## Background
Research groups and robotics firms lose months building the base under each new mobile robot. They need a ready-made swerve-drive robot chassis: a low base with four driven, steered wheels, which carries their computer, sensors and load and takes commands over CAN. It is a middle-priced product. About 100 a year are needed.

## Goals
- Drive in any direction without turning the body, and turn on the spot; at least 1.3 m/s on the level.
- Carry 120 kg, with its centre of gravity central and up to 150 mm above the mounting face.
- Climb, stop and hold on a 10 degree slope; cross 10 mm sills, fully laden.
- Run 3 hours of mixed level driving with 100 W of customer equipment; recharge within 2 hours. One person swaps the battery without tools.
- Stop on touching a person or obstacle, and by a stop button, to performance level d of ISO 13849-1.
- Stand locked without power, yet be pushed by hand for at least 30 minutes with a flat battery.

## Constraints
- At most 820 x 600 x 440 mm and 85 kg without payload.
- At least 45 mm of ground clearance under body and suspension, at full spring travel if sprung.
- 48 V system; 1,800 W of rated motor power in all.
- Loads to survive: 1,430 N upward on one wheel from a kerb, 380 N sideways at a tyre, 500 N on the front.
- Customers' fixtures use nuts for slot 8 of the 30 series, 16 mm wide. Their leads have M12 plugs, for CAN and for 48 V at up to 5 A.
- Indoors, on dusty floors, with occasional drips from above; no washing down.
- Choice of processes and suppliers is open.

**Design reasoning**

## What each wheel has to do
I start from 68 kg, an estimate from bases of this size. With 120 kg on top that is 188 kg, or 461 N a wheel.

A 10 degree slope needs 188 x 9.81 x sin 10° = 320 N, which is 6.4 N m a wheel on a 160 mm tyre. A 10 mm sill is harder: its edge lies √(80² − 70²) = 39 mm ahead of the axle, so lifting one wheel takes 461 x 0.039 = 18 N m for a moment.

## Going sideways over a sill
Mecanum wheels would save four steering drives. But sideways they roll on small passive rollers. One of 30 mm diameter meeting a 10 mm sill must be pushed with 14.1/5 = 2.8 times its load, which the other wheels can't supply. Steered tyres meet the sill at full diameter in every direction.

The steering axes stand 494 mm apart lengthwise and 316 mm across. Each passes through its tyre's centre, so driving doesn't pull on the steering.

## The motor goes into the wheel
A drive motor on the frame, with bevel gears down the steering axis, would allow endless steering. It would also need a bevel set and a shaft that follows the suspension. I choose a direct-drive hub motor: 8 N m rated, 22 N m peak, 1,100 degrees/s, or 1.54 m/s at the tyre.

The hollow axle is 42CrMo4. A kerb strike bends it by 1,430 x 31.5 = 45 N m where it enters the arm. The thread's core, with flats and a 10 mm bore, has about 210 mm³ of section modulus, so it sees some 215 MPa. The thread's notch and the nut's preload come on top and have to be worked out.

The price of a hub motor is a cable that twists. The steering therefore turns 125 degrees each way between hard stops. Crabbing needs 90; the rest lets the base change heading near sideways without swinging its wheels round.

## Steering round a hollow shaft
A motor on the steering axis would block the cable, so it stands 90 mm aside and drives through a 20-tooth pinion and a 70-tooth gear of module 2. With a 16:1 planetary head that makes 56:1. The 0.32 N m motor gives 0.32 x 56 x 0.85 = 15 N m. Even with all friction at the tyre's edge, turning on the spot takes 0.8 x 461 x 0.028 = 10 N m. The peak is 45 N m, or 643 N at the teeth.

Two angular contact bearings, 30 x 55 x 13, sit back to back with load centres 57 mm apart. A 380 N skid at the floor puts 380 x 263/57 = 1,750 N on the lower one.

## Keeping four tyres on the floor
On a rigid frame one wheel hangs free whenever another stands on a sill. A sprung vertical column needs height that the steering already uses. So each steered yoke carries a short arm, with the axle 60 mm and the coil-over's eye 95 mm from the pivot. The wheel moves 19 mm up and 2 mm down. A 10 mm sill under one wheel asks for 10/4 = 2.5 mm of droop at two others, so an empty base may still lift a tyre slightly; a laden one has sunk far enough not to.

The spring gives 17.6 N/mm, or 17.6 x (95/60)² = 44 N/mm at the wheel. Full payload sinks the base by about 7 mm and leaves 12 mm for the sill. A kerb strike puts 1,430 x 60/95 = 903 N into the damper. The spring carries 608 N at full travel and the bump rubber takes the rest.

## Two plates and six posts
An 8 mm 6061 chassis plate carries steering, battery and electronics. Six 20 mm posts hold an 8 mm deck frame, and two slotted rails on it take the customer's nuts. The payload thus bypasses the 3 mm ABS shell. All 1,180 N in the middle of the 494 mm wheelbase gives 1,180 x 494/4 / 5,400 mm³ = 27 MPa in the chassis plate. The same two plates in steel would add about 17 kg and use up the whole mass allowance.

## A battery that leaves sideways
On top of the rails, a 94 mm high pack would raise the base to 487 mm, over the limit. Inside the shell it would displace the electronics. It lies under the chassis plate, between the axles, in a 2 mm steel bay. A bottom-hinged door with a quarter-turn lever lets it slide out on acetal runners. The contacts sit off centre, so an inverted pack can't mate.

## Stopping without tipping
Each hub has a spring-applied 10 N m brake. Together they give 4 x 10/0.08 = 500 N: 1.56 times the slope's pull, and 0.27 of the laden weight. With the load at its highest, the common centre of gravity is about 420 mm up, so the base tips sideways at 158/420 = 0.38. At full load the brakes stay below that. With only 25 kg held as high, the common centre of gravity is about (68 x 200 + 25 x 543)/93 = 292 mm up. The base then tips at 0.54 and the brakes give 0.55, so it must crab slowly with such a load. At full load, tipping lifts the centre of gravity by √(158² + 420²) − 420 = 29 mm, which takes √(2 x 9.81 x 0.029) = 0.75 m/s, so until the base is made steadier the controller caps the sideways part of its speed at 0.5 m/s. Lengthwise the same sum gives √(247² + 420²) − 420 = 67 mm and 1.15 m/s, so a dead stop against a kerb at full speed could tip it that way too. Tilted sideways on a 10 degree slope, it has only 10.6 of its 20.6 degrees left before it tips. The lift is then 449 x (1 − cos 10.6°) = 7.7 mm, for which 0.39 m/s is enough, so the manual allows slopes to be driven only lengthwise, straight up or down. The motors at peak could pull 0.6, above even the 247/420 = 0.59 that tips it lengthwise, so the controller limits acceleration and braking by the motors to 1.5 m/s² in every direction. On the level that takes 1.5/9.81 = 0.15 of the weight, well below the 0.38 that tips the base sideways.

A bought safety relay watches a contact edge on the front. It and the stop button open two separate chains: one cuts the contactor, the other cuts drive torque and the brakes' supply. A hold-to-run button puts the brakes on a 24 V, 1.5 Ah standby battery so that the base can be pushed.

## Power and the twisting cable
The 48 V, 20 Ah pack feeds four two-channel drivers. Rated motor power is 4 x 350 + 4 x 100 = 1,800 W. Short peaks take an estimated 79 A, within the pack's 120 A for 10 s.

Each 8 mm wheel cable rises through its steering shaft and runs to the robot's far end. At least 709 mm shares the twist: 125/0.709 = 176 degrees a metre, against a cable rating of 180.

## Making a hundred a year
Plates and sheet parts are cut and bent, round parts turned, arms and motor stands milled. These need no hard tools. The shell is thermoformed, since its size makes an injection mould too dear. Tyres and gear hoods, 400 of each a year, get moulds; the hood has draft for its two-part tool.

## Building and servicing
Posts and steering units go onto the chassis plate first, then yokes, arms, wheels and bay, then electronics and deck frame. The shell is lowered on next, followed by gaskets, deck panels and rails. Battery and door come last. A wheel comes off as a unit: one axle nut, one clip and one plug. The deck panels open onto the boards.

## Against the brief
The model doesn't yet have the changes called for below: it still has a contact edge on the front only, no safety laser scanners, a CAN socket with four contacts, an outlet fed through the 10 A fuse, and a base that can tip when it stops from 1.3 m/s.
- **Motion and speed:** lengthwise the motor's rated speed gives 1.54 m/s, but a dead stop above 1.15 m/s could tip a high, full load. Turning on the spot is met; it takes atan(494/316) = 57 of the steering's 125 degrees. Missed sideways, where crabbing is capped at 0.5 m/s; before release the base must be made to stop from 1.3 m/s in any direction without tipping, whatever its load.
- **Payload:** to be tested; the chassis plate sees 27 MPa, and the limits against tipping above apply.
- **Slope:** climbing and holding met lengthwise; 6.4 N m needed, 8 N m rated, 10 N m of brake. Downhill, at the drawn mass, the brakes have 500 − 337 = 163 N left to slow 198 kg, so stopping from 1.54 m/s takes 1.4 m; a safe downhill speed has to be worked out.
- **Sills:** 18 N m against a 22 N m peak; to be tested.
- **Run time:** 960 Wh over 3 h allows 320 W on average. I expect about 160 W plus the customer's 100 W; to be tested. A customer who draws the full 240 W won't get 3 h.
- **Charging:** not yet shown. With a separate 15 A charger 20 Ah takes 80 minutes, which leaves 40 of the 2 hours for the slower end of the charge; the pack's maker must confirm that it accepts 15 A.
- **Battery swap:** met, without tools; the pack weighs 10 kg and has a grip.
- **Stop on touch:** missed for reversing, crabbing and the front corners. The edge covers 390 mm of the front only. From full speed the base also needs 1.54²/(2 x 2.66) = 0.45 m to stop, far more than the edge's depth, so speed near people must be low. Before release, contact edges must also cover the corners, sides and rear, and safety laser scanners must slow the base near people to a speed that it can lose within the edges' give. That speed, and room within the size limits and for the battery door, which swings out where a side edge would run, have to be worked out.
- **Performance level d:** to be validated.
- **Locked without power:** met; springs close all four brakes, and their 10 N m exceeds the slope's 6.4 N m.
- **Pushing by hand:** met for time; 1.5 Ah at 1.84 A gives over 45 minutes. But the steering has no power then, so the base rolls only the way its wheels last stood. Turning them by hand through the gearheads is to be tested; if it can't be done, the steering needs a release or standby power.
- **Size:** met as drawn, at 734 x 544 x 393 mm; to be checked again with the added edges and scanners.
- **Mass:** the parts as drawn come to about 78 kg, which is within 85 kg but above my first 68 kg; to be weighed, together with the added edges and scanners. The slope then takes 6.7 N m a wheel and the sill 19 N m, still within the motor's 8 and 22 N m.
- **Ground clearance:** met; 53 mm under the arm pivots at full bump.
- **48 V and 1,800 W:** met.
- **Kerb and skid loads:** calculated for damper and bearings, and for the axle without its thread's notch and preload; to be tested as a whole.
- **Front knock:** 500 x 14 mm over 260 mm³ gives 27 MPa in the skirt's bend when the knock is spread along it; a knock at one end is to be tested.
- **Customer's nuts and plugs:** met for the nuts' fit; the slot is 8.2 mm at its mouth and 16.5 mm inside. Both sockets are M12, but CAN plugs commonly have five pins and the CAN socket only four contacts, so it must be changed for a five-pole one. The outlet is T-coded; whether the customers' 48 V plugs are too has to be asked. A 5 A fuse would have nothing in hand at a steady 5 A. Loaded to three quarters, as is usual, the outlet's fuse needs 5/0.75 = 6.7 A, so it is rated at 7.5 A. A steady 5 A is still to be tested. A short at the outlet may also blow the 10 A fuse ahead of this one, which feeds the controller and brakes too. Their ratio, 10/7.5 = 1.33, is below the usual 1.6, so the outlet needs a feed that bypasses the 10 A fuse.
- **Dust and drips:** filters, gaskets and drip shields are fitted; to be tested. The base is vented and the battery bay unsealed, so I claim no IP rating.
- **Cost:** not costed.

The wheel cable's twist is only 2% inside its rating, so its life needs a test first.

design.py (build123d, millimetres) builds the pieces and their assembly, and ends with product, the parts list, where each made piece names the folder of its shop programs. Its other words: bodies: what moves as one, the first standing still; joins: how the copies of a body hold; joints: a tree, each at 0 in the pose drawn; after: joints that move first; holds_by: the pair that keeps a setting, or hand, or load; stops: copies that meet at the end of a range; loops: pins that close a linkage; couples: gears, screws, belts and cables; rolls: how it runs on the floor; springs: their two ends; cables: drawn only; order: each copy with the way it comes from, and how far; show: about six seconds of the product at work; comes_out: pulls right out; along: threaded on before the wire is fixed; carries: the load of its use; yearly: how many are made in a year; spec: the ratings, loads, sizes and flows of such a product; drives: what moves each axis; tools: tool points with their payload. Part 1 of 4:

FILE: design.py
"""A swerve-drive chassis with four steered and sprung hub wheels. The front is at -x, the battery door at -y."""

import math
from functools import cache

from build123d import *


def sin(degrees):
    return math.sin(math.radians(degrees))


def cos(degrees):
    return math.cos(math.radians(degrees))


def tan(degrees):
    return math.tan(math.radians(degrees))


def ring(radius, count, start=0):
    return [(radius * cos(start + 360 * k / count), radius * sin(start + 360 * k / count)) for k in range(count)]


def grid(xs, ys):
    return [(x, y) for x in xs for y in ys]


def both(*sizes):
    return sorted(side * size for size in sizes for side in (-1, 1))


CLINCH_HOLE = {4: 5.4, 5: 6.4}
PITCH = {3: 0.5, 4: 0.7, 5: 0.8, 6: 1, 8: 1.25}  # ISO metric coarse
CLEAR = {3: 3.4, 4: 4.5, 5: 5.5, 6: 6.6, 8: 9}  # ISO 273 medium
SINK = 2.24  # an ISO 10642 head, in thread diameters
LEAD_IN = 0.5
PRESS, SLIP, GLUE = 0.01, 0.03, 0.1  # interference of a bearing seat; play of a pilot or pin, and of a bonded seat
HUB_PRESS, HUB_SLIP = 0.02, 0.02  # a wheel bearing's outer ring turns under the load: the inboard one has an N7 seat, the lightly loaded outboard one M7; the inner rings slide on

# ---------------------------------------------------------------- stance
WHEELBASE, TRACK = 494, 316
TYRE_D, TYRE_W, TYRE_R = 160, 56, 4
AXLE_Z = TYRE_D / 2
STEER_RANGE = 125  # each way

# ---------------------------------------------------------------- shell
SHELL_X, SHELL_Y, SHELL_R = 351, 270, 55  # half sizes and corner radius at the crease
TOP_X, TOP_Y, TOP_R = 301, 214, 28
HEM_Z, CREASE_Z, TOP_Z = 219, 328, 380
SHELL_WALL, BOND = 3, 0.15
CREASE_R, VALLEY_R = 5, 3  # the hot sheet rounds every crease
SHELL_DRAFT = 1  # the upright skirt leans so that it leaves its tool
SLOPE_RUN = (SHELL_Y - TOP_Y) / (TOP_Z - CREASE_Z)
RECESS_IN, RECESS_TOP, RECESS_FOOT, RECESS_Z, RECESS_SPLAY = 10, 166, 80, 318.5, 0.5
POCKET_X, POCKET_Y, POCKET_DRAFT, POCKET_R = 329, 160, 2, 4
POCKET_Z = 258  # the rear pocket's floor
VENT_R = 1.1  # the cutter rounds the vents' tips
VENT_Y, VENT_LINE, VENT_REACH = 153, 3, 31
SLASH_X, SLASH_PITCH, SLASH_W, SLASH_LEAN, SLASHES = 116, 15, 5, 12, 4
WEDGE_X, WEDGE_TIP, WEDGE_W = 200, 248, 8
BROW_X, BROW_ROOT, BROW_TIP = 71, 62, 86
CHEEK = [(61.5, 345), (81, 364), (76, 364), (57, 350.5)]  # half of the vent in a side recess: x, z
LIGHT_Z, LIGHT_R, LIGHT_PLAY = 288, 1.6, 0.3
SIDE_LIGHT = [(0, 143, 11), (85.5, 19, 10), (102.5, 7, 8.5), (114, 8, 5)]  # middle, length and height of the segments
FRONT_LIGHT = [(0, 141, 11), (82.5, 11, 8), (97.5, 7, 5)]
WINDOW_L, WINDOW_H, WINDOW_T, WINDOW_SCREW = 264, 24, 7, 126  # behind the wall
LIGHT_BOARD, LIGHT_GAP, LIGHT_PLUG = (264, 20), 4, (110, 0)
FILTER_T, TOP_FILTER, SIDE_FILTER, SIDE_FILTER_Z = 3, (510, 46), (176, 40), 354
TIE_W, TIE_FOOT, TIE_H, TIE_X, TIE_Y = 40, 34, 32, 200, 245  # the shell's brackets, bonded in a jig that sets their height from its roof
TIE_HOLE, TIE_WASHER = 9, (5.3, 15, 2)  # their screws float 2 each way under thick washers, DIN 7349
HEM_SEAL, SEAL_BACK, SEAL_NOSE = (8, 7), 5.5, 3  # the sponge wedge that closes the slot between chassis plate and shell: thickness and height, its top, and its tip's height
HEM_LEAD, HEM_ANGLE = 2, 30  # the bevel inside the hem opens as wide as the wedge's tip
PANEL, PANEL_T, PANEL_Z, PANEL_OPENING = (308, 72), 2, 301, (280, 58)
PANEL_SCREWS = grid(both(147), both(15))
PANEL_PORTS = {"charge": (122, 11, 20), "stop": (70, -12, 16),  # y, height, thread
               "reset": (32, 0, 16), "switch": (-6, 0, 19), "release": (-44, 0, 16), "can": (-82, 0, 16), "outlet": (-120, 0, 16)}

# ---------------------------------------------------------------- frame
PLATE_T, SHEET_T = 8, 2
CHASSIS, CHASSIS_R, CHASSIS_Z = (688, 526), 48, 224
FLOOR_Z = CHASSIS_Z + PLATE_T
DECK, DECK_R = (552, 232), 12
DECK_Z = TOP_Z - SHELL_WALL - PLATE_T
POST_D, POST_L, POST_TAP = 20, DECK_Z - FLOOR_Z, 16
RAIL_Y = 101
POSTS = grid(both(262), both(70)) + grid([0], both(RAIL_Y))
SHIELD_W, SHIELD_T, SHIELD_YS, SHIELD_SLOPE, SHIELD_SCREWS = 200, 1.5, (104, 122, 245), 20, grid(both(40), [110])  # roofs between the vents and the side drivers
DRAINS, DRAIN_D = grid(both(140), both(235)), 5.5

# ---------------------------------------------------------------- deck and rails
RAIL_L, RAIL_W, RAIL_H, RAIL_FLOOR, RAIL_PORT, RAIL_PORTS = 512, 25, 12, 3, 3, grid(both(9.6), [2.9])
SLOT_W, SLOT_INNER, SLOT_LIP, SLOT_BEVEL = 8.2, 16.5, 2, 2.5  # slot 8 of the 30 series, for its hammer and sliding nuts, 16 wide
SLOT_NOTCH = 9.5  # lets the countersunk screws' heads down between the lips
RAIL_SCREWS, RAIL_LIFT, SPACER_D = both(75, 230), 4, 12
LID_W, LID_T, LID_R, LID_RIM, LID_EDGE = 174, 3, 4, 17, 8
LIDS = {"long": (-76, 356, 3), "short": (190, 124, 2)}  # middle, length, screws a side
RAIL_Z, RAIL_EDGE_R = DECK_Z + PLATE_T + RAIL_LIFT, 2  # rails and lids stand on spacers on the deck frame
GASKET_T, GASKET_SEAT, GASKET_INSET, GASKET_PLAY, RAIL_GASKET_D = 3, 1, 1, 0.5, 22  # closed-cell sponge in a routed seat; the spacers let it be squeezed by a third
LID_SPACER, LID_SPACER_HOLE = (3.2, 5, RAIL_LIFT), 6.5

# ---------------------------------------------------------------- skirts and bumper
SKIRT_X, SKIRT_Z, SKIRT_FOOT, SKIRT_SLOPE, SKIRT_FLANGE, SKIRT_LIP = 347, 151, 84, 44, 27, 26
SKIRT_SCREWS = grid([331], both(45, 125))
BUMPER_L, BUMPER_H, BUMPER_DEEP, BUMPER_Z = 390, 18, 30, 209
BUMPER_SCREWS, BUMPER_LEAD = [-180, -90, 0, 90, 180], 20

# ---------------------------------------------------------------- battery bay
BAY_X, BAY_Z, BAY_FLANGE = 98, 96, 23
BAY_SCREWS, BACK_Y = grid(both(112), both(95, 215)), 218
DOOR_Y, DOOR_Z, DOOR_LEAN = 233, 75, 10  # the foot of the door's face; door and gussets lean outward
DOOR_FACE = Plane((0, -DOOR_Y, DOOR_Z), (1, 0, 0), (0, -cos(DOOR_LEAN), -sin(DOOR_LEAN)))  # its y runs up the door, its z outward
DOOR_W, DOOR_H, DOOR_LIP, DOOR_GAP = 194, 140, 15, 1
GUSSET_FOOT, GUSSET_TOP, GUSSET_H, FRAME_BACK = 101, 166, 146, 2 * SHEET_T + DOOR_GAP
MOUTH_X, MOUTH_SILL, MOUTH_TOP = 92, 24, 130
HINGE_L, HINGE_W, HINGE_T, HINGE_PIN, HINGE_KNUCKLE, HINGE_ROLL = 180, 25, 0.8, 1.8, 3.4, 20
HINGE_H, HINGE_BACK = SHEET_T + HINGE_KNUCKLE / 2, DOOR_LIP + 1.5
HINGE_AT, DOOR_SWING = DOOR_FACE.location * Pos(0, HINGE_H, -HINGE_BACK), math.hypot(DOOR_H - HINGE_H, HINGE_BACK)
DOOR_OPEN = round(math.degrees(math.acos(-HINGE_AT.position.Z / DOOR_SWING) - math.asin(HINGE_BACK / DOOR_SWING)) - DOOR_LEAN, 1)  # its edge then lies on the floor
LATCH_X, LATCH_H, LATCH, LATCH_SPINDLE, LATCH_BOSS, LATCH_SCREWS = -13, 100, (100, 28, 10), 23, 18, [-38, 41]
CAM_T = 3  # the pad pushes the door out until the cam bears on the frame's back
RUNNER, RUNNER_X, RUNNER_Y, RUNNER_L, RUNNER_SCREW, RUNNER_SCREWS = (30, 20, 4), 94, -17, 422, 14, [-170, 0, 170]
RAMP_L, RAMP_H, HEADROOM = 20, 3, 1  # the runners' flared ends, and the battery's play under the upper pair
BATTERY, BATTERY_BACK, BATTERY_NOSE = (179, 410, 94), 192, 3
SOCKET, SOCKET_X, SOCKET_Z, SOCKET_PINS, SOCKET_SCREWS = (70, 26, 24), -40, 150, both(8), both(26)  # off centre, so that a pack upside down can't mate
CONTACT_PIN, GUIDE_PIN, THROAT = (6, 20), (8, 30), (7, 5)  # diameter and length; the pack's live contacts lie behind insulating throats
FLOAT_HOLE, FLOAT_WASHER = 10, (4.3, 12, 1)  # the socket floats in rubber grommets
PAD, PAD_SQUEEZED, PAD_Z, BUTT_H = (100, 24, 6), 4, 130, 32  # a thin pad on a steel stop holds the battery in

# ---------------------------------------------------------------- steering
YOKE_Z = 204
STEER_BEARING = (30, 55, 13)  # 7006 B, back to back: their load centres lie 57 apart
LOWER_Z, BEARING_GAP = 217, 9
UPPER_Z = LOWER_Z + STEER_BEARING[2] + BEARING_GAP
GEAR_Z = UPPER_Z + STEER_BEARING[2]
HOUSING_D, HOUSING_FLANGE, HOUSING_FOOT, HOUSING_LIP, HOUSING_SCREWS = 66, 92, 12, 49, ring(39, 4, 45)
STEER_CLIP, HUB_CLIP = (58, 2, 2.15), (44.5, 1.75, 1.85)  # DIN 472 55 x 2 and 42 x 1.75: groove, thickness, width of the groove
SHAFT_PILOT, SHAFT_FLANGE, SHAFT_FLANGE_T, SHAFT_BORE, GEAR_BORE, NUT_THREAD, ENCODER_BORE = 24, 60, 7, 16, 28, 25, 20
YOKE_CIRCLE, YOKE_DOWEL = 23, (6, 12)  # the dowel clocks the yoke to the gear's key and the encoder's flat
YOKE_SCREWS = ring(YOKE_CIRCLE, 6, 30)
FINE = 1.5  # pitch of the axle's and the steering shaft's threads
MODULE, GEAR_TEETH, PINION_TEETH, BACKLASH = 2, 70, 20, 0.1
CENTRES = MODULE * (GEAR_TEETH + PINION_TEETH) / 2
GEAR_BOSS, GEAR_W, GEAR_WEB, GEAR_HUB, GEAR_RIM, GEAR_HOLES, GEAR_HOLE = 3, 14, 8, 46, 122, ring(41, 4, 45), 24
GEAR_TOP = GEAR_Z + GEAR_BOSS + GEAR_W
GEAR_KEY, MOTOR_KEY, BRAKE_KEY = (8, 7, 14, 4), (5, 5, 20, 3), (5, 5, 12, 3)  # DIN 6885 section: width, height, length, depth in the shaft
PINION_W, PINION_HUB, PINION_HUB_L, PINION_Z = 16, 28, 10, 244
STOP_R, STOP_PIN, STOP_SLEEVE = 54, (8, 20), (8.4, 16, 17)
STOP_ANGLE = STEER_RANGE + 2 * math.degrees(math.asin((STOP_PIN[0] + STOP_SLEEVE[1]) / 4 / STOP_R))
STOPS = [(STOP_R * cos(STOP_ANGLE), side * STOP_R * sin(STOP_ANGLE)) for side in (-1, 1)]
MOTOR_FLANGE, MOTOR_PILOT, MOTOR_SHAFT, MOTOR_L, MOTOR_SCREWS = 60, 50, 14, 92, ring(35, 4, 45)  # 60 frame planetary head
STAND_W, STAND_H, STAND_SLAB, STAND_WALL, STAND_FRONT = 82, 47, 8, 12, 19
STAND_TOP, STAND_V = FLOOR_Z + STAND_H, (STAND_W - STAND_WALL) / 2
STAND_SCREWS, STAND_DOWELS, DOWEL = grid([-22, 11], both(STAND_V)), grid([-5.5], both(STAND_V)), (5, 16)
BRACKET_T, BRACKET_SCREWS, READER_SCREWS = 3, grid([12], both(STAND_V)), grid([48], both(14))
BRACKET_DOWELS, BRACKET_DOWEL, READER_PEGS, PEG_D = grid([2], both(STAND_V)), (4, 10), grid([56], both(9)), 3
ENCODER_D, ENCODER_H, ENCODER_Z = 51, 18, STAND_TOP + BRACKET_T
ENCODER_GAP, ENCODER_FLAT, FLAT_L = 0.5, ENCODER_BORE / 2 - 0.5, 8
SHAFT_TOP = ENCODER_Z + ENCODER_H
HOOD_T, HOOD_ROOM, HOOD_PLAY, HOOD_HOLE, HOOD_LEAD = 2, 1, 0.5, 41, 66  # wall; room round the gear, and round the stand; hole for the nut; place of the clips for leads
HOOD_DRAFT, PRONG, PRONG_GAP = 1, (8, 1.2, 3), 3
HOOD_SCREWS, HOOD_H = [(82 * cos(125), side * 82 * sin(125)) for side in (-1, 1)], GEAR_TOP + HOOD_ROOM + HOOD_T - FLOOR_Z

# ---------------------------------------------------------------- suspension: u runs toward the robot's end, v inboard
YOKE_T, YOKE_BEND, YOKE_BACK, YOKE_NOSE, YOKE_OUT, YOKE_BROW, YOKE_FOOT = 5, 8, -64, 48, -32, 160, 103
SHOCK_V, FORK_STACK, FORK_PLAY = 52.5, 25, 0.4  # each pin clamps a stack of this length against the outer web; the arm's side play
SLIDER_D, SLIDER_FLANGE, SLIDER_T, FORK_SLACK = 14, 22, 2, 1  # a bush slides in the inner web and takes up the slack, so the webs are never sprung
FORK_GAP = FORK_STACK + SLIDER_T + FORK_SLACK
WEB_VS = [SHOCK_V - (FORK_STACK + YOKE_T) / 2 + k * (FORK_GAP + YOKE_T) for k in (0, 1)]
TAB_L, TAB_H, TAB_PLAY, TAB_U, WEB_LAP = 16, 4, 0.2, 33, 2  # tabs set the webs in the yoke, whose edges lap them so far and leave an open corner for the weld
ARM_AXLE, ARM_EYE, ARM_TILT, ARM_RANGE = 60, 95, 5, (-2, 18)
ARM_RADII, ARM_V, ARM_RELIEF, ARM_STEPS = (13.5, 15, 9), 31.5, 22, (38, 77)
BUSH = (16, 18, 12, 24, 1)  # bore, outside, length, flange and its thickness
ARM_BOSS = [SHOCK_V - ARM_V + side * ((FORK_STACK - FORK_PLAY) / 2 - BUSH[4]) for side in (-1, 1)]
ARM_SEAT, ARM_TIP = 18, 15  # thickness at the axle and at the shock's eye
PIVOT_U, PIVOT_Z = -ARM_AXLE * cos(ARM_TILT), AXLE_Z + ARM_AXLE * sin(ARM_TILT)
EYE_U, EYE_Z = PIVOT_U + ARM_EYE * cos(ARM_TILT), PIVOT_Z - ARM_EYE * sin(ARM_TILT)
SHOCK_L, SHOCK_D, EYE_D, EYE_W, SHOCK_SEAT, SHOCK_CAP = 110, 24, 18, 11.8, 18, 14
DROOP, BUMP = (abs(math.dist((EYE_U, EYE_Z + SHOCK_L), (PIVOT_U + ARM_EYE * cos(a - ARM_TILT), PIVOT_Z + ARM_EYE * sin(a - ARM_TILT))) - SHOCK_L) for a in ARM_RANGE)
SPRING_D, SPRING_WIRE, SPRING_L, SPRING_FREE, SPRING_COILS = 34, 4, 66, 71, 5.5
PIN_D, PIN_AF, PIN_HEAD, PIN_GRIP, PIN_THREAD = 10, 14, 3, FORK_GAP + 2 * YOKE_T + FORK_SLACK - 0.5, 14
PIN_WASHER = (8.4, 16, 1.6)  # ISO 7089 M8
EYE_GAP = 12  # between the flanges of the damper's two reducer bushes, which meet in its eye and are clamped by the pin
EYE_BUSH = (PIN_D, 13, FORK_STACK / 2, EYE_D, (FORK_STACK - EYE_GAP) / 2)
FORK_OUT, FORK_IN = WEB_VS[0] - YOKE_T / 2, WEB_VS[1] + YOKE_T / 2
YOKE_IN = FORK_IN - YOKE_T + WEB_LAP
LEAD_D, LEAD_V, LEAD_Z = 8, 93, 188  # the wheel's cable
LEAD_HOLES = [(-13.5, 189, 16), (-25, 186, 18)]  # its way through the webs: u, z, diameter; the first keeps it 4 over the tread at full bump
LEAD_KNEE, LEAD_HEAD = (-56, 94), (-30, LEAD_Z)  # it crosses to the yoke beside the pivot, where the arm hardly moves it, and rises along the inner web
PLUG_D, PLUG_L, PLUG_NOSE, PLUG_CLIP = 12, 22, (9, 8), 60  # each half of its plug; the clip's place along that rise
CLIP_T, CLIP_W, CLIP_REACH, CLIP_SPACER = 1.2, 10, 8, (CLEAR[4], 10, 4)
# From the steering shaft it sweeps over into a lane under the deck frame, turns freely in two guides, and is clipped at the robot's far end: over 700 of it share the twist
LEAD_BEND, LANE_Y, LANE_ANGLE, LANE_GUIDE_X, LANE_GUIDE_D = 7.5 * LEAD_D, 80, 50, 140, 20
CLIP_X, CLIP_Y, RETURN_X, RETURN_Y = 266, 90, 300, 32
LANE_SPACER = (CLEAR[4], 10, LANE_GUIDE_D - LEAD_D)  # the rear wheels' cables lie this much under the front wheels'
PLUG_V, PLUG_LEAN = FORK_IN + CLIP_SPACER[2] + CLIP_T + PLUG_D / 2, math.degrees(math.atan2(LEAD_HEAD[0] - LEAD_KNEE[0], LEAD_HEAD[1] - LEAD_KNEE[1]))

# ---------------------------------------------------------------- hub wheel: z runs outboard from the tyre's middle
RIM_D, RIM_W, RIM_BORE, RIM_STEP, STACK = 134, 46, 116, 114, 30
WELL_D, WELL_W = 126, 24  # the tyre's foot fills this well in the rim, and can't walk off sideways
COVER_D, COVER_SCREWS, SPIGOT_L, SPIGOT_BORE, SPIGOT_PLAY = 133, ring(62, 6, 15), 6, 106, 0.1
CORD, GROOVE_W, GROOVE_DEEP = 2, 2.5, 1.55  # O-rings
CUP_STEP, CUP_D, CUP_FACE_D, CUP_FACE, CUP_BOSS, CUP_DIMPLE, CUP_TOP = 108, 104, 93, 54, 31, 18, 58
RIBS, RIB_FROM, RIB_TO, RIB_W, RIB_H, RIB_TURN = 8, 19, 41, 3.5, 1, 13
INNER_BEARING, OUTER_BEARING, SEAL = (20, 42, 12), (15, 32, 9), (25, 35, 7)  # 6004, 6002, DIN 3760
INNER_Z, OUTER_Z, HUB_D, HUB_END = -19, 38, 50, -2
WAVE = (15.2, 22, 0.9, 0.25)  # bore, outside, working height (1.6 free) and sheet of the preload washer
AXLE_THREAD, AXLE_FLATS, AXLE_END, AXLE_BORE, AXLE_COLLAR, AXLE_PORT, AXLE_PORT_Z = 16, 14, -60, 10, 26, 8, 2.5
STATOR_Z, STATOR_D, MAGNET_BORE = 8, 109, 110
BRAKE_Z, BRAKE_D, BRAKE_BORE, POLE_Z, BRAKE_GAP = 21, 90, 17, 35, 0.2
ARMATURE_T, DISC_T, DISC_D, COUNTER_T, BRAKE_EYE, BRAKE_GUIDES, GUIDE_D = 3.5, 3.8, 72, 3, 52, ring(40, 3, 60), 6
DRIVE_AF, DRIVE_R, DRIVE_PLAY, CUP_FLOOR = 41, 4, 0.2, 48  # the hexagon in the outer cover on which the brake's disc slides

# ---------------------------------------------------------------- electrics on the chassis plate
BOARD_T, STANDOFF_H = 1.6, 10
BOARD_Z = FLOOR_Z + STANDOFF_H
DRIVERS = {"front": (-188, 0, 90), "rear": (188, 0, -90), "left": (0, -175, 180), "right": (0, 175, 0)}  # x, y, turn
DRIVER, DRIVER_SCREWS = (150, 97, 31), grid(both(70), both(35))
DRIVER_PORTS = {"motor+": (50, 30), "motor-": (-50, 30), "encoder+": (50, 5), "encoder-": (-50, 5), "resistor": (0, 30), "supply": (0, -32), "can in": (-30, -32), "can out": (30, -32)}
CONTROL_AT, CONTROL_BOARD, POWER_AT, POWER_BOARD = (68, -46), (116, 80), (-70, -58), (116, 106)
CONTROL_SCREWS, POWER_SCREWS = grid(both(53), both(35)), grid(both(53), both(48)) + [(0, -36), (-42, 13)]
CONTROL_PORTS = {"supply": (-40, 33), "coil": (-28, 33), "precharge": (-14, 33), "right light": (-1, 33), "stop": (12, 33), "fan": (25, 33), "customer can": (40, 33),
                 "safety relay": (52, -6), "buttons": (42, -6), "front light": (-27, -33), "left light": (-14, -33), "motor can": (12, -33), "receiver": (38, -33)}
POWER_PORTS = {"bus": (0, -10), "minus": (26, -10), "battery": (-38, 43), "contactor": (-38, 27), "charge": (-18, 46), "switch": (0, 46), "converter": (16, 46), "outlet": (33, 46),
               "precharge": (51, 12), "left": (-36, -46), "front": (-12, -46), "rear": (12, -46), "right": (36, -46)}
CHARGE_PEG, CHARGE_PEG_D = (4.2, 1.7), 1.8  # from the charger's port: the keying peg of its Mega-Fit header
CONTACTOR_AT, FUSE_AT, CONVERTER_AT, RESISTOR_AT, RECEIVER_AT, FAN_AT = (-98, 52), (-95, 143), (78, 48), (-300, 0), (306, -62), (294, 0)
RELAY_AT, STANDBY_AT, TERMINAL_AT = (58, -106), (-23, 45), (58, 106)
FEET = {"contactor": grid([0], both(29)), "fuse": grid([0], both(32)), "converter": grid(both(42), [0]), "resistor": grid([0], both(64)), "receiver": grid([0], both(24)),
        "relay": grid(both(38), [0]), "standby": grid(both(44), [0]), "terminal": grid(both(38), [0])}
FOOT_T, FAN, FAN_SCREWS, FAN_HOLE, FAN_FILTER_T = 3, (50, 15), grid(both(20), both(20)), 46, 3
MAIN_HOLE, BUMPER_HOLE = (-85.5, BATTERY_BACK + SOCKET[2] / 2, 18), (-304, -92, 10)  # cable ways: x, y, diameter; the battery's leads rise behind the pack, beside the main fuse


# ================================================================ shared features
BASE = (Align.CENTER, Align.CENTER, Align.MIN)
HUNG = (Align.CENTER, Align.CENTER, Align.MAX)


def broken(points):
    """A turned outline of (diameter, z) corners; a third number is the corner's chamfer."""
    outline = []
    for k, (d, z, *edge) in enumerate(points):
        if not edge:
            outline.append((d, z))
            continue
        for other in (points[k - 1], points[(k + 1) % len(points)]):
            share = edge[0] / math.hypot((other[0] - d) / 2, other[1] - z)
            outline.append((d + (other[0] - d) * share, z + (other[1] - z) * share))
    return outline


def half_section(points):
    with BuildSketch(Plane.XZ) as section:
        with BuildLine():
            Polyline(*[(d / 2, z) for d, z in broken(points)], close=True)
        make_face()
    return section.sketch


def sleeve(bore, outside, z0, z1, edge=0.3):
    return half_section([(bore, z0, edge), (outside, z0, edge), (outside, z1, edge), (bore, z1, edge)])


def folded(plane, middle, thickness, inside=SHEET_T):
    """The section of a bent sheet along its middle line, with this inside radius."""
    with BuildSketch(plane) as section:
        with BuildLine():
            FilletPolyline(*middle, radius=inside + thickness / 2)
        trace(line_width=thickness)
    return section.sketch.clean()


def outline(points, radius=0, plane=Plane.XY):
    with BuildSketch(plane) as shape:
        with BuildLine():
            Polyline(*points, close=True)
        make_face()
        if radius:
            fillet(shape.vertices(), radius)
    return shape.sketch


def mirrored(half):
    return half + [(-x, y) for x, y in reversed(half)]


def holes(places, diameter, z=0):
    with Locations(*[(x, y, z) for x, y in places]):
        Hole(diameter / 2)


def countersunk(plane, places, thread):
    with Locations(plane):
        with Locations(*places):
            CounterSinkHole(CLEAR[thread] / 2, SINK * thread / 2, counter_sink_angle=90)


def tapped(plane, places, thread, depth):
    """Blind tapped holes: the thread, and its core hole two pitches deeper."""
    with Locations(plane):
        with Locations(*places):
            Hole(thread / 2, depth)
            Hole((thread - PITCH[thread]) / 2, depth + 2 * PITCH[thread])


def top(z):
    return Plane.XY.offset(z)


def underside(z):
    """Looks down, and keeps x; y is turned round."""
    return Plane((0, 0, z), (1, 0, 0), (0, 0, -1))


def keyseat(key, shaft, z):
    with BuildSketch(Plane((shaft / 2 - key[3], 0, z), (0, 0, 1), (1, 0, 0))) as seat:
        SlotOverall(key[2], key[0])
    return seat.sketch


def keyway_top(key, bore):
    return bore / 2 + key[1] - key[3] + 0.3


def keyway(key, bore):
    return outline([(0, -key[0] / 2), (keyway_top(key, bore), -key[0] / 2), (keyway_top(key, bore), key[0] / 2), (0, key[0] / 2)])


def tooth_gaps(teeth):
    """The gaps of a 20 degree involute wheel, with a tooth on +x."""
    pitch = MODULE * teeth / 2
    base, root, tip = pitch * cos(20), pitch - 1.25 * MODULE, pitch + 1.1 * MODULE

    def flank(r, side):
        roll = math.acos(min(base / r, 1))
        half = (math.pi * MODULE / 2 + BACKLASH) / (2 * pitch) + math.tan(roll) - roll - tan(20) + math.radians(20)
        return r * math.cos(half), side * r * math.sin(half)

    radii = [root + (tip - root) * k / 6 for k in range(7)]
    with BuildSketch() as gap:
        with BuildLine():
            for side in (-1, 1):
                Spline(*[flank(r, side) for r in radii])
            for r in (root, tip):
                Line(flank(r, -1), flank(r, 1))
        make_face()
        fillet(gap.vertices().group_by(Axis.X)[0], 0.38 * MODULE)
    with BuildSketch() as gaps:
        with PolarLocations(0, teeth, 180 / teeth):
            add(gap.sketch)
    return gaps.sketch


def on_rise(along, aside):
    return LEAD_KNEE[0] + along * sin(PLUG_LEAN) - aside * cos(PLUG_LEAN), LEAD_KNEE[1] + along * cos(PLUG_LEAN) + aside * sin(PLUG_LEAN)


class Corner:
    """One corner's frame: u toward the robot's end, v inboard, z up from the floor."""

    def __init__(self, name, end, side):
        self.name, self.end, self.side = name, end, side

    def way(self, u, v, z):
        return self.end * u, -self.side * v, z

    def point(self, u, v, z):
        return self.end * (WHEELBASE / 2 + u), self.side * (TRACK / 2 - v), z

    def spots(self, places, u=0):
        return [self.point(u + a, b, 0)[:2] for a, b in places]

    def at(self, u, v, z, axis=(0, 0, 1), x=(1, 0, 0)):
        return Location(Plane(self.point(u, v, z), self.way(*x), self.way(*axis)))

    def axle(self, z=0):
        return self.at(0, -z, AXLE_Z, OUTBOARD, (sin(ARM_TILT), 0, cos(ARM_TILT)))

    def wheel(self, z=0):
        return self.at(0, -z, AXLE_Z, OUTBOARD, (-sin(RIB_TURN), 0, cos(RIB_TURN)))

    def pinion(self, z):
        return self.at(-CENTRES, 0, z) * Rot(0, 0, 180 - 180 / PINION_TEETH)

    def rise(self, along, aside=0, v=PLUG_V, axis=(sin(PLUG_LEAN), 0, cos(PLUG_LEAN))):
        """On the wheel cable's rise along the inner web; x points from the cable toward its clip's screw."""
        u, z = on_rise(along, aside)
        return self.at(u, v, z, axis, (-cos(PLUG_LEAN), 0, sin(PLUG_LEAN)))


UP, DOWN, INBOARD, OUTBOARD, ENDWARD = (0, 0, 1), (0, 0, -1), (0, 1, 0), (0, -1, 0), (1, 0, 0)
CORNERS = [Corner("front left", -1, -1), Corner("front right", -1, 1), Corner("rear left", 1, -1), Corner("rear right", 1, 1)]
FLIP = Rot(180, 0, 0)


# ================================================================ shell
def skirt_plane(x, y, z):
    """The bonding face behind the shell's skirt on the side (x, y), at height z, looking out."""
    reach = abs(x) * SHELL_X + abs(y) * SHELL_Y + (CREASE_Z - z) * tan(SHELL_DRAFT) - SHELL_WALL - BOND
    return Plane((x * reach, y * reach, z), (-y, x, 0), (x * cos(SHELL_DRAFT), y * cos(SHELL_DRAFT), sin(SHELL_DRAFT)))


def plumb(plane):
    return Plane(plane.origin, plane.x_dir, (plane.z_dir.X, plane.z_dir.Y, 0))


def recess_y(z):
    return TOP_Y - RECESS_IN + (TOP_Z - z) * SLOPE_RUN


def recess_plane(side, z):
    """The inside of a side recess's floor, at height z, looking in."""
    return Plane((0, side * (recess_y(z) - SHELL_WALL * math.hypot(1, SLOPE_RUN)), z), (1, 0, 0), (0, -side, -SLOPE_RUN))


PANEL_PLANE = Plane((POCKET_X - (PANEL_Z - POCKET_Z) * tan(POCKET_DRAFT), 0, PANEL_Z), (0, 1, 0), (cos(POCKET_DRAFT), 0, sin(POCKET_DRAFT)))
LIGHTS = [skirt_plane(0, -1, LIGHT_Z), skirt_plane(0, 1, LIGHT_Z), skirt_plane(-1, 0, LIGHT_Z)]


def lid_screws(lid):
    middle, length, count = LIDS[lid]
    return grid([middle + (length - 2 * LID_EDGE) * (k / (count - 1) - 0.5) for k in range(count)], both(LID_W / 2 - LID_EDGE))


def hatches():
    with BuildSketch() as openings:
        for middle, length, _ in LIDS.values():
            with Locations((middle, 0)):
                RectangleRounded(length - 2 * LID_RIM, LID_W - 2 * LID_RIM, 8)
    return openings.sketch


def top_vents():
    """Two rows of vents: a wedge and four slashes toward each end, and a long slot in the middle."""
    inner, line, outer = VENT_Y, VENT_Y + VENT_LINE, VENT_Y + VENT_REACH
    last = SLASH_X + (SLASHES - 1) * SLASH_PITCH
    with BuildSketch() as vents:
        for x in range(SLASH_X, last, SLASH_PITCH):
            add(outline([(x, inner), (x + SLASH_W, inner), (x + SLASH_W + SLASH_LEAN, outer), (x + SLASH_LEAN, outer)], VENT_R))
        add(outline([(last, inner), (WEDGE_TIP, inner), (WEDGE_TIP, inner + WEDGE_W / 2), (WEDGE_X + WEDGE_W / 2, inner + WEDGE_W), (WEDGE_X, line),
                     (last + SLASH_W + SLASH_LEAN * VENT_LINE / VENT_REACH, line), (last + SLASH_W + SLASH_LEAN, outer), (last + SLASH_LEAN, outer)], VENT_R))
        mirror(about=Plane.YZ)
        add(outline(mirrored([(BROW_X, inner), (BROW_TIP, outer), (BROW_TIP - SLASH_W, outer), (BROW_ROOT, line)]), VENT_R))
        mirror(about=Plane.XZ)
    return vents.sketch


def side_vent():
    return outline(mirrored(CHEEK), VENT_R)


def segments(light, play=0):
    with BuildSketch() as strip:
        for middle, length, height in light:
            with Locations(*{(middle, 0), (-middle, 0)}):
                RectangleRounded(length + 2 * play, height + 2 * play, LIGHT_R + play)
    return strip.sketch


def panel_opening():
    with BuildSketch() as opening:
        RectangleRounded(*PANEL_OPENING, 5)
    return opening.sketch


def is_crease(edge, part):
    first, second = (face.normal_at(edge @ 0.5) for face in part.faces() if any(map(edge.is_same, face.edges())))
    return first.get_angle(second) > 5


@cache
def shell_body(wall=0, hem=HEM_Z):
    """The shell as one solid; with a wall, the room inside it."""
    flare, knee = (CREASE_Z - hem) * tan(SHELL_DRAFT) - wall, wall * math.tan(math.atan(SLOPE_RUN) / 2)
    with BuildPart() as pocket:
        for z in (POCKET_Z - wall, TOP_Z):
            lean = (z - POCKET_Z) * tan(POCKET_DRAFT)
            x, y = POCKET_X - lean - wall, POCKET_Y + lean + wall * tan(22.5)
            with BuildSketch(top(z)):
                Polygon((x, -y), (x + 40, -y - 40), (x + 40, y + 40), (x, y), align=None)
        loft(ruled=True)
        fillet(pocket.edges().filter_by(lambda e: e.center().X < POCKET_X + 25 and e.center().Z < TOP_Z - 1), POCKET_R + wall)
    with BuildPart() as body:
        for z, x, y, r, grow in ((hem, SHELL_X, SHELL_Y, SHELL_R, flare), (CREASE_Z - knee, SHELL_X, SHELL_Y, SHELL_R, -wall), (TOP_Z - wall, TOP_X, TOP_Y, TOP_R, -knee)):
            with BuildSketch(top(z)):
                RectangleRounded(2 * (x + grow), 2 * (y + grow), r + grow)
        loft(ruled=True)
        taper, sink = (RECESS_TOP - RECESS_FOOT) / (TOP_Z - RECESS_Z), wall * math.hypot(1, SLOPE_RUN)
        spread = wall * math.hypot(1, RECESS_SPLAY, taper + RECESS_SPLAY * SLOPE_RUN) - RECESS_SPLAY * sink
        for side in (-1, 1):  # the trapezoid recesses
            for z in (RECESS_Z - 12, TOP_Z + 5):
                x = RECESS_TOP - (TOP_Z - z) * taper + spread
                with BuildSketch(top(z)):
                    with Locations(Location((0, side * (recess_y(z) - sink)), 90 - 90 * side)):
                        add(outline([(x, 0), (x + 40 * RECESS_SPLAY, 40), (-x - 40 * RECESS_SPLAY, 40), (-x, 0)], VALLEY_R + wall / 2))
            loft(ruled=True, mode=Mode.SUBTRACT)
        add(pocket.part, mode=Mode.SUBTRACT)
        fillet(body.edges().filter_by(lambda e: e.center().Z > hem + 1 and is_crease(e, body.part)), CREASE_R - wall)
    return body.part


def hem_mouth(rise=0):
    """The outline of the bevel inside the hem, at this height over the shell's edge."""
    grow = (CREASE_Z - HEM_Z) * tan(SHELL_DRAFT) - SHELL_WALL + HEM_LEAD - rise * tan(HEM_ANGLE)
    with BuildSketch() as mouth:
        RectangleRounded(2 * (SHELL_X + grow), 2 * (SHELL_Y + grow), SHELL_R + grow)
    return mouth.sketch


def lid_outline(lid, inset):
    middle, length, _ = LIDS[lid]
    with BuildSketch() as plan:
        with Locations((middle, 0)):
            RectangleRounded(length - 2 * inset, LID_W - 2 * inset, LID_R)
    return plan.sketch


def make_shell():
    with BuildPart() as shell:
        add(shell_body())
        add(shell_body(SHELL_WALL, HEM_Z - 5), mode=Mode.SUBTRACT)
        loft([top(HEM_Z + rise) * hem_mouth(rise) for rise in (-1, 3 * HEM_LEAD)], ruled=True, mode=Mode.SUBTRACT)
        with BuildSketch(top(TOP_Z)):  # seats of the gaskets under lids and rails
            for lid in LIDS:
                add(lid_outline(lid, GASKET_INSET - GASKET_PLAY))
            with Locations(*grid(RAIL_SCREWS, both(RAIL_Y))):
                Circle(RAIL_GASKET_D / 2 + GASKET_PLAY)
        extrude(amount=-GASKET_SEAT, mode=Mode.SUBTRACT)
        for openings in (hatches(), top_vents()):
            extrude(top(TOP_Z) * openings, -2 * SHELL_WALL, dir=UP, mode=Mode.SUBTRACT)
        holes(lid_screws("long") + lid_screws("short"), LID_SPACER_HOLE, TOP_Z)
        holes(grid(RAIL_SCREWS, both(RAIL_Y)), SPACER_D + 2, TOP_Z)
        extrude(Plane.XZ * side_vent(), SHELL_Y, both=True, mode=Mode.SUBTRACT)
        for plane, light in zip(LIGHTS, (SIDE_LIGHT, SIDE_LIGHT, FRONT_LIGHT)):
            extrude(plumb(plane) * segments(light, LIGHT_PLAY), 2 * SHELL_WALL, both=True, mode=Mode.SUBTRACT)
        extrude(plumb(PANEL_PLANE) * panel_opening(), 2 * SHELL_WALL, both=True, mode=Mode.SUBTRACT)
        with Locations(plumb(PANEL_PLANE).offset(2)):
            with Locations(*PANEL_SCREWS):
                Hole(CLEAR[4] / 2, 3 * SHELL_WALL)
    return shell.part


def light_window(light):
    with BuildPart() as window:
        with BuildSketch():
            RectangleRounded(WINDOW_L, WINDOW_H, 3)
        extrude(amount=-WINDOW_T)
        extrude(segments(light), SHELL_WALL)
        holes(grid(both(WINDOW_SCREW), [0]), 3)
    return window.part


def make_side_window():
    return light_window(SIDE_LIGHT)


def make_front_window():
    return light_window(FRONT_LIGHT)


def flat(size, radius, thickness, screws=(), hole=0):
    with BuildPart() as plate:
        with BuildSketch():
            RectangleRounded(*size, radius)
        extrude(amount=thickness)
        if screws:
            holes(screws, hole)
    return plate.part


def make_top_filter():
    return flat(TOP_FILTER, 5, FILTER_T)


def make_side_filter():
    return flat(SIDE_FILTER, 5, FILTER_T)


def make_light_board():
    return flat(LIGHT_BOARD, 2, BOARD_T, grid(both(WINDOW_SCREW), [0]), 3.2)


def make_control_board():
    return flat(CONTROL_BOARD, 3, BOARD_T, CONTROL_SCREWS, 3.2)


def make_power_board():
    with BuildPart() as board:
        add(flat(POWER_BOARD, 3, BOARD_T, POWER_SCREWS, 3.2))
        holes(around(POWER_PORTS["charge"], [CHARGE_PEG]), CHARGE_PEG_D)
    return board.part


TIE_HEEL = skirt_plane(0, 1, FLOOR_Z).origin.Y - TIE_Y


def make_shell_bracket():
    """The origin is under its nut; the upright leg is bonded to the skirt."""
    heel = TIE_HEEL - SHEET_T / 2 * (1 / cos(SHELL_DRAFT) + tan(SHELL_DRAFT))
    middle = [(heel - TIE_FOOT, SHEET_T / 2), (heel, SHEET_T / 2), (heel - TIE_H * sin(SHELL_DRAFT), SHEET_T / 2 + TIE_H * cos(SHELL_DRAFT))]
    with BuildPart() as bracket:
        extrude(folded(Plane.YZ, middle, SHEET_T), TIE_W / 2, both=True)
        holes([(0, 0)], CLINCH_HOLE[5])
    return bracket.part


def make_rear_panel():
    with BuildPart() as panel:
        add(flat(PANEL, 5, PANEL_T, PANEL_SCREWS, CLEAR[4]))
        for y, z, thread in PANEL_PORTS.values():
            holes([(y, z)], thread + 0.2)
    return panel.part


# ================================================================ deck and frame
def deck_panel(lid):
    middle, length, _ = LIDS[lid]
    with BuildPart() as panel:
        add(flat((length, LID_W), LID_R, LID_T))
        countersunk(top(LID_T), [(x - middle, y) for x, y in lid_screws(lid)], 3)
    return panel.part


def make_long_deck_panel():
    return deck_panel("long")


def make_short_deck_panel():
    return deck_panel("short")


def lid_gasket(lid):
    """At its free thickness; it runs round the hatch and round each screw. The origin is in the robot's middle."""
    with BuildPart() as gasket:
        with BuildSketch():
            add(lid_outline(lid, GASKET_INSET))
            add(hatches(), mode=Mode.SUBTRACT)
        extrude(amount=GASKET_T)
        holes(lid_screws(lid), LID_SPACER[1])
    return gasket.part


def make_long_gasket():
    return lid_gasket("long")


def make_short_gasket():
    return lid_gasket("short")


def rail_section():
    lip, wide = RAIL_H - SLOT_LIP, SLOT_INNER / 2
    with BuildSketch() as section:
        add(outline(mirrored([(RAIL_W / 2, 0), (RAIL_W / 2, RAIL_H), (SLOT_W / 2, RAIL_H), (SLOT_W / 2, lip), (wide, lip), (wide, RAIL_FLOOR + SLOT_BEVEL), (wide - SLOT_BEVEL, RAIL_FLOOR)])))
        fillet(section.vertices().filter_by(lambda v: abs(v.Y - lip) > 0.1 and (v.Y < lip or abs(v.X) < wide)), 0.8)
        fillet(section.vertices().filter_by(lambda v: abs(v.Y - lip) < 0.1), 0.25)
        fillet(section.vertices().filter_by(lambda v: v.Y > lip and abs(v.X) > wide), RAIL_EDGE_R)
        with Locations(*RAIL_PORTS):
            Circle(RAIL_PORT / 2, mode=Mode.SUBTRACT)
    return section.sketch


def make_rail():
    with BuildPart() as rail:
        extrude(Plane.YZ * rail_section(), RAIL_L / 2, both=True)
        with Locations(*[(x, 0, RAIL_H) for x in RAIL_SCREWS]):
            Hole(SLOT_NOTCH / 2, 2 * SLOT_LIP)
        countersunk(top(RAIL_FLOOR), grid(RAIL_SCREWS, [0]), 4)
    return rail.part


DECK_TAPS = {3: lid_screws("long") + lid_screws("short"), 4: grid(RAIL_SCREWS, both(RAIL_Y))}
CLIP_TAPS = grid(both(CLIP_X), both(CLIP_Y + LEAD_D / 2 + CLIP_REACH))
GUIDE_TAPS = grid(both(LANE_GUIDE_X), both(LANE_Y + LANE_GUIDE_D / 2 + CLIP_REACH))
SHIELD_TAPS = [(x, side * y) for side in (-1, 1) for x, y in SHIELD_SCREWS]


def make_deck_frame():
    with BuildPart() as frame:
        add(flat(DECK, DECK_R, PLATE_T))
        extrude(hatches(), PLATE_T, mode=Mode.SUBTRACT)
        countersunk(top(PLATE_T), POSTS, 8)
        for thread, places in DECK_TAPS.items():
            holes(places, thread)
        holes(CLIP_TAPS + GUIDE_TAPS + SHIELD_TAPS, 4)
    return frame.part


def make_drip_shield():
    """It sheds what comes in at the vents beyond the driver under it. The origin is on the deck frame's underside, in the robot's middle."""
    start, bend, edge = SHIELD_YS
    middle = [(start, -SHIELD_T / 2), (bend, -SHIELD_T / 2), (edge, -SHIELD_T / 2 - (edge - bend) * tan(SHIELD_SLOPE))]
    with BuildPart() as shield:
        extrude(folded(Plane.YZ, middle, SHIELD_T, SHIELD_T), SHIELD_W / 2, both=True)
        holes([(0, RAIL_Y)], POST_D + 4)
        holes(SHIELD_SCREWS, CLEAR[4])
    return shield.part


POST = [(0, 0), (POST_D, 0, LEAD_IN), (POST_D, POST_L, LEAD_IN), (0, POST_L)]


def make_post():
    with BuildPart() as post:
        revolve(half_section(POST), Axis.Z)
        for end in (top(POST_L), underside(0)):
            tapped(end, [(0, 0)], 8, POST_TAP)
    return post.part


def around(centre, places, turn=0):
    return [(centre[0] + x * cos(turn) - y * sin(turn), centre[1] + x * sin(turn) + y * cos(turn)) for x, y in places]


def at_corners(places, u=0):
    return [spot for corner in CORNERS for spot in corner.spots(places, u)]


UNITS = {"contactor": CONTACTOR_AT, "fuse": FUSE_AT, "converter": CONVERTER_AT, "resistor": RESISTOR_AT, "receiver": RECEIVER_AT, "relay": RELAY_AT, "standby": STANDBY_AT, "terminal": TERMINAL_AT}
UNIT_SCREWS = [spot for x, y, turn in DRIVERS.values() for spot in around((x, y), DRIVER_SCREWS, turn)] + [spot for name, at in UNITS.items() for spot in around(at, FEET[name])]
STANDOFFS = around(CONTROL_AT, CONTROL_SCREWS) + around(POWER_AT, POWER_SCREWS)
SKIRT_SPOTS = [(end * x, y) for end in (-1, 1) for x, y in SKIRT_SCREWS]
TIES = grid(both(TIE_X), both(TIE_Y))
RUNNER_SPOTS = grid(both(RUNNER_X - RUNNER_SCREW), [RUNNER_Y + y for y in RUNNER_SCREWS])
CHASSIS_TAPS = {3: STANDOFFS, 4: UNIT_SCREWS + at_corners(HOOD_SCREWS) + RUNNER_SPOTS, 5: SKIRT_SPOTS, 6: BAY_SCREWS, 8: at_corners(STOPS)}
CHASSIS_HOLES = {CLEAR[4]: around(FAN_AT, FAN_SCREWS), DRAIN_D: DRAINS, CLEAR[6]: at_corners(HOUSING_SCREWS) + at_corners(STAND_SCREWS, -CENTRES), CLEAR[8]: POSTS}


def make_chassis_plate():
    with BuildPart() as plate:
        add(flat(CHASSIS, CHASSIS_R, PLATE_T))
        holes(at_corners([(0, 0)]), HOUSING_D)
        holes(at_corners(STAND_DOWELS, -CENTRES), DOWEL[0] + SLIP)
        for thread, places in CHASSIS_TAPS.items():
            holes(places, thread)
        for diameter, places in CHASSIS_HOLES.items():
            holes(places, diameter)
        holes(TIES, TIE_HOLE)
        for x, y, diameter in (MAIN_HOLE, BUMPER_HOLE):
            holes([(x, y)], diameter)
        holes([FAN_AT], FAN_HOLE)
    return plate.part


def make_hem_seal():
    """At its free thickness. The hem's bevel slides down its slope, and the skirt squeezes its tip by a quarter."""
    thick, high = HEM_SEAL
    with BuildPart() as seal:
        for z, out in ((0, thick), (SEAL_NOSE, thick), (high, SEAL_BACK)):
            with BuildSketch(top(z)):
                RectangleRounded(CHASSIS[0] + 2 * out, CHASSIS[1] + 2 * out, CHASSIS_R + out)
        loft(ruled=True)
        with BuildSketch():
            RectangleRounded(*CHASSIS, CHASSIS_R)
        extrude(amount=high, mode=Mode.SUBTRACT)
    return seal.part


def skirt(half, lip):
    """A plate that hangs from the chassis plate's end. The origin is on its outer face, under the plate."""
    face, foot = -SHEET_T / 2, SKIRT_Z - CHASSIS_Z
    middle = [(-SKIRT_FLANGE, face), (face, face), *([(face, foot - face), (-lip, foot - face)] if lip else [(face, foot)])]
    with BuildPart() as plate:
        extrude(folded(Plane.XZ, middle, SHEET_T), BUMPER_L / 2, both=True)
        extrude(outline(mirrored([(y, z - CHASSIS_Z) for y, z in half]), plane=Plane.YZ), SKIRT_FLANGE, both=True, mode=Mode.INTERSECT)
        with Locations(*[(x - SKIRT_X, y) for x, y in SKIRT_SCREWS]):
            Hole(CLEAR[5] / 2, 2 * SHEET_T)
    return plate.part


def make_front_skirt():
    band = BUMPER_Z - BUMPER_H / 2
    with BuildPart() as plate:
        add(skirt([(SKIRT_FOOT, SKIRT_Z), (SKIRT_FOOT + (band - SKIRT_Z) / tan(SKIRT_SLOPE), band), (BUMPER_L / 2, band), (BUMPER_L / 2, CHASSIS_Z)], 0))
        with Locations(Plane.YZ.offset(0)):
            with Locations(*grid(BUMPER_SCREWS, [BUMPER_Z - CHASSIS_Z - 1])):
                Hole(CLEAR[4] / 2)
            with Locations((BUMPER_LEAD, BUMPER_Z - CHASSIS_Z - 1)):
                Hole(3)
    return plate.part


def make_rear_skirt():
    low, high = SKIRT_Z + 5 * SHEET_T, CHASSIS_Z - 6 * SHEET_T
    wide = SKIRT_FOOT + (high - low) / tan(SKIRT_SLOPE)
    with BuildPart() as plate:
        add(skirt([(SKIRT_FOOT, SKIRT_Z), (SKIRT_FOOT, low), (wide, high), (wide, CHASSIS_Z)], SKIRT_LIP))
        with Locations(*[(x - SKIRT_X, y, SKIRT_Z - CHASSIS_Z) for x, y in SKIRT_SCREWS if abs(y) < SKIRT_FOOT]):  # for the key
            Hole(8 / 2, 2 * SHEET_T)
    return plate.part


# ================================================================ battery bay
BAY_H = CHASSIS_Z - BAY_Z
GUSSET_LOW = SHEET_T + HINGE_KNUCKLE
GUSSET = [(GUSSET_FOOT, GUSSET_LOW), (GUSSET_FOOT, GUSSET_LOW + 5), (GUSSET_TOP, GUSSET_H - 5), (GUSSET_TOP, GUSSET_H)]

def tub_end(height):
    """Where the tub meets a leaning end plate, at this height over its underside."""
    return DOOR_Y + (BAY_Z + height - DOOR_Z) * tan(DOOR_LEAN) - FRAME_BACK / cos(DOOR_LEAN)


def make_bay_tub():
    """The origin is on the floor's underside; the ends are notched for the frame's top flange."""
    wall, half, notch = BAY_X - SHEET_T / 2, SHEET_T / 2, BAY_H - 10
    side = [(BAY_X + BAY_FLANGE, BAY_H - half), (wall, BAY_H - half), (wall, half)]
    end = [(tub_end(0), 0), (tub_end(0), 5), (tub_end(8), 8), (tub_end(notch), notch), (tub_end(notch) - DOOR_LIP, notch), (tub_end(notch) - DOOR_LIP, BAY_H)]
    with BuildPart() as tub:
        extrude(folded(Plane.XZ, mirrored(side), SHEET_T), SHELL_Y, both=True)
        extrude(outline(mirrored(end), plane=Plane.YZ), BAY_X + BAY_FLANGE, both=True, mode=Mode.INTERSECT)
        holes(BAY_SCREWS, CLEAR[6])
        holes(RUNNER_SPOTS, CLINCH_HOLE[4])
    return tub.part


def make_bay_frame():
    """Its foot carries the hinge, and its top flange stiffens the edge that the latch pulls on. The origin is the door's."""
    face, foot, head = SHEET_T / 2 - FRAME_BACK, GUSSET_LOW + SHEET_T / 2, GUSSET_H - SHEET_T / 2
    with BuildPart() as frame:
        extrude(folded(Plane.YZ, [(foot, -DOOR_LIP), (foot, face), (head, face), (head, -DOOR_LIP)], SHEET_T), GUSSET_TOP, both=True)
        extrude(outline(mirrored(GUSSET)), DOOR_LIP, dir=DOWN, mode=Mode.INTERSECT)
        with BuildSketch():
            with Locations((0, (MOUTH_SILL + MOUTH_TOP) / 2)):
                RectangleRounded(2 * MOUTH_X, MOUTH_TOP - MOUTH_SILL, 3)
        extrude(amount=-FRAME_BACK, mode=Mode.SUBTRACT)
    return frame.part


def make_bay_side():
    # The far end plate, through whose holes the socket's screws are reached
    with BuildPart() as plate:
        extrude(outline(mirrored(GUSSET), 2), SHEET_T, dir=UP)
        holes(grid([x - SOCKET_X for x in SOCKET_SCREWS], [round((SOCKET_Z - DOOR_Z) / cos(DOOR_LEAN))]), FLOAT_WASHER[1] + 2)
    return plate.part


def make_bay_back():
    """The bulkhead that carries the battery's socket."""
    half = BAY_X - SHEET_T
    with BuildPart() as back:
        with BuildSketch(Plane.XZ):
            add(outline(mirrored([(half - 3, SHEET_T), (half, SHEET_T + 3), (half, BAY_H - 5)])))
            with Locations(*[(SOCKET_X + x, SOCKET_Z - BAY_Z) for x in SOCKET_SCREWS]):
                Circle(FLOAT_HOLE / 2, mode=Mode.SUBTRACT)
        extrude(amount=SHEET_T)
    return back.part


def make_door():
    """The origin is at the foot of its outer face; the lip under it carries the hinge."""
    half = SHEET_T / 2
    with BuildPart() as door:
        extrude(folded(Plane.YZ, [(half, -DOOR_LIP), (half, -half), (DOOR_H, -half)], SHEET_T), DOOR_W / 2, both=True)
        fillet(door.edges().filter_by(Axis.Z).group_by(Axis.Y)[-1], 3)
        holes([(LATCH_X + LATCH_SPINDLE, LATCH_H)], LATCH_BOSS + 0.4)
        holes([(LATCH_X + x, LATCH_H) for x in LATCH_SCREWS], CLEAR[4])
    return door.part


BUTT_Y = BATTERY_BACK - BATTERY[1] - PAD_SQUEEZED


def make_battery_stop():
    """A channel, welded to the door by its legs. The origin is in the middle of the face that carries the pad."""
    def leg(z):
        return -DOOR_Y - (PAD_Z + z - SHEET_T / 2 - DOOR_Z) * tan(DOOR_LEAN) + SHEET_T / cos(DOOR_LEAN) - BUTT_Y, z

    half = (BUTT_H - SHEET_T) / 2
    with BuildPart() as stop:
        extrude(folded(Plane.YZ, [leg(-half), (-SHEET_T / 2, -half), (-SHEET_T / 2, half), leg(half)], SHEET_T), PAD[0] / 2, both=True)
    return stop.part


def make_battery_runner():
    """An angle along z, with its heel on the axis and its floor along +x; at both ends floor and wall flare out."""
    wide, high, wall = RUNNER
    with BuildPart() as runner:
        with BuildSketch():
            Rectangle(wide, high, align=(Align.MIN, Align.MIN))
        extrude(amount=RUNNER_L / 2, both=True)
        for z, corner in ((-RUNNER_L / 2, wall - RAMP_H), (RAMP_L - RUNNER_L / 2, wall), (RUNNER_L / 2 - RAMP_L, wall), (RUNNER_L / 2, wall - RAMP_H)):
            with BuildSketch(top(z)):
                with Locations((corner, corner)):
                    Rectangle(2 * wide, 2 * high, align=(Align.MIN, Align.MIN))
        loft(ruled=True, mode=Mode.SUBTRACT)
        countersunk(Plane((0, wall, 0), (1, 0, 0), (0, 1, 0)), grid([RUNNER_SCREW], RUNNER_SCREWS), 4)
    return runner.part


# ================================================================ steering
SEAT = STEER_BEARING[1] - PRESS
HOUSING_TOP, CIRCLIP_Z = GEAR_Z + 2 - CHASSIS_Z, LOWER_Z - CHASSIS_Z
HOUSING_OUTSIDE = [(HOUSING_FLANGE, -HOUSING_FOOT, LEAD_IN), (HOUSING_FLANGE, 0, LEAD_IN), (HOUSING_D - SLIP, 0), (HOUSING_D - SLIP, HOUSING_TOP, 1)]
HOUSING_INSIDE = [(HOUSING_LIP, HOUSING_TOP), (HOUSING_LIP, GEAR_Z - CHASSIS_Z), (SEAT, GEAR_Z - CHASSIS_Z), (SEAT, -HOUSING_FOOT, LEAD_IN)]
CIRCLIP_SLOT = (CIRCLIP_Z - STEER_CLIP[2], CIRCLIP_Z)


def make_bearing_housing():
    """Its flange bears on the chassis plate from below, at z = 0."""
    with BuildPart() as housing:
        revolve(half_section(HOUSING_OUTSIDE + HOUSING_INSIDE), Axis.Z)
        with BuildSketch(top(CIRCLIP_SLOT[0])):
            Circle(STEER_CLIP[0] / 2)
        extrude(amount=STEER_CLIP[2], mode=Mode.SUBTRACT)
        holes(HOUSING_SCREWS, 6)
    return housing.part


INNER_SPACER, OUTER_SPACER = (STEER_BEARING[0] + 0.2, 37), (48, STEER_BEARING[1] - 0.1)  # ground to one length, so that the shaft's nut preloads both bearings


def make_bearing_spacer():
    return make_sleeve(*INNER_SPACER, BEARING_GAP)


def make_outer_spacer():
    return make_sleeve(*OUTER_SPACER, BEARING_GAP)


SHAFT_SEAT, SHAFT_STEPS = STEER_BEARING[0] + PRESS, [z - YOKE_Z for z in (LOWER_Z, GEAR_Z - 1, GEAR_TOP - 1, ENCODER_Z, SHAFT_TOP)]
SHAFT_OUTSIDE = [(SHAFT_PILOT, 0.5 - YOKE_T, LEAD_IN), (SHAFT_PILOT, 0), (SHAFT_FLANGE, 0, LEAD_IN), (SHAFT_FLANGE, SHAFT_FLANGE_T, LEAD_IN), (36, SHAFT_FLANGE_T),
                 (36, SHAFT_STEPS[0]), (SHAFT_SEAT, SHAFT_STEPS[0]), (SHAFT_SEAT, SHAFT_STEPS[1], LEAD_IN), (GEAR_BORE - SLIP, SHAFT_STEPS[1]), (GEAR_BORE - SLIP, SHAFT_STEPS[2], LEAD_IN),
                 (NUT_THREAD, SHAFT_STEPS[2]), (NUT_THREAD, SHAFT_STEPS[3], 1), (ENCODER_BORE - SLIP, SHAFT_STEPS[3]), (ENCODER_BORE - SLIP, SHAFT_STEPS[4], LEAD_IN)]
SHAFT_INSIDE = [(SHAFT_BORE, SHAFT_STEPS[4], LEAD_IN), (SHAFT_BORE, 0.5 - YOKE_T, LEAD_IN)]
SHAFT_RELIEF = (NUT_THREAD - 2.2, SHAFT_STEPS[2], SHAFT_STEPS[2] + 2.5)  # diameter, from, to
GEAR_KEY_Z = (GEAR_Z + GEAR_TOP) / 2 - 1
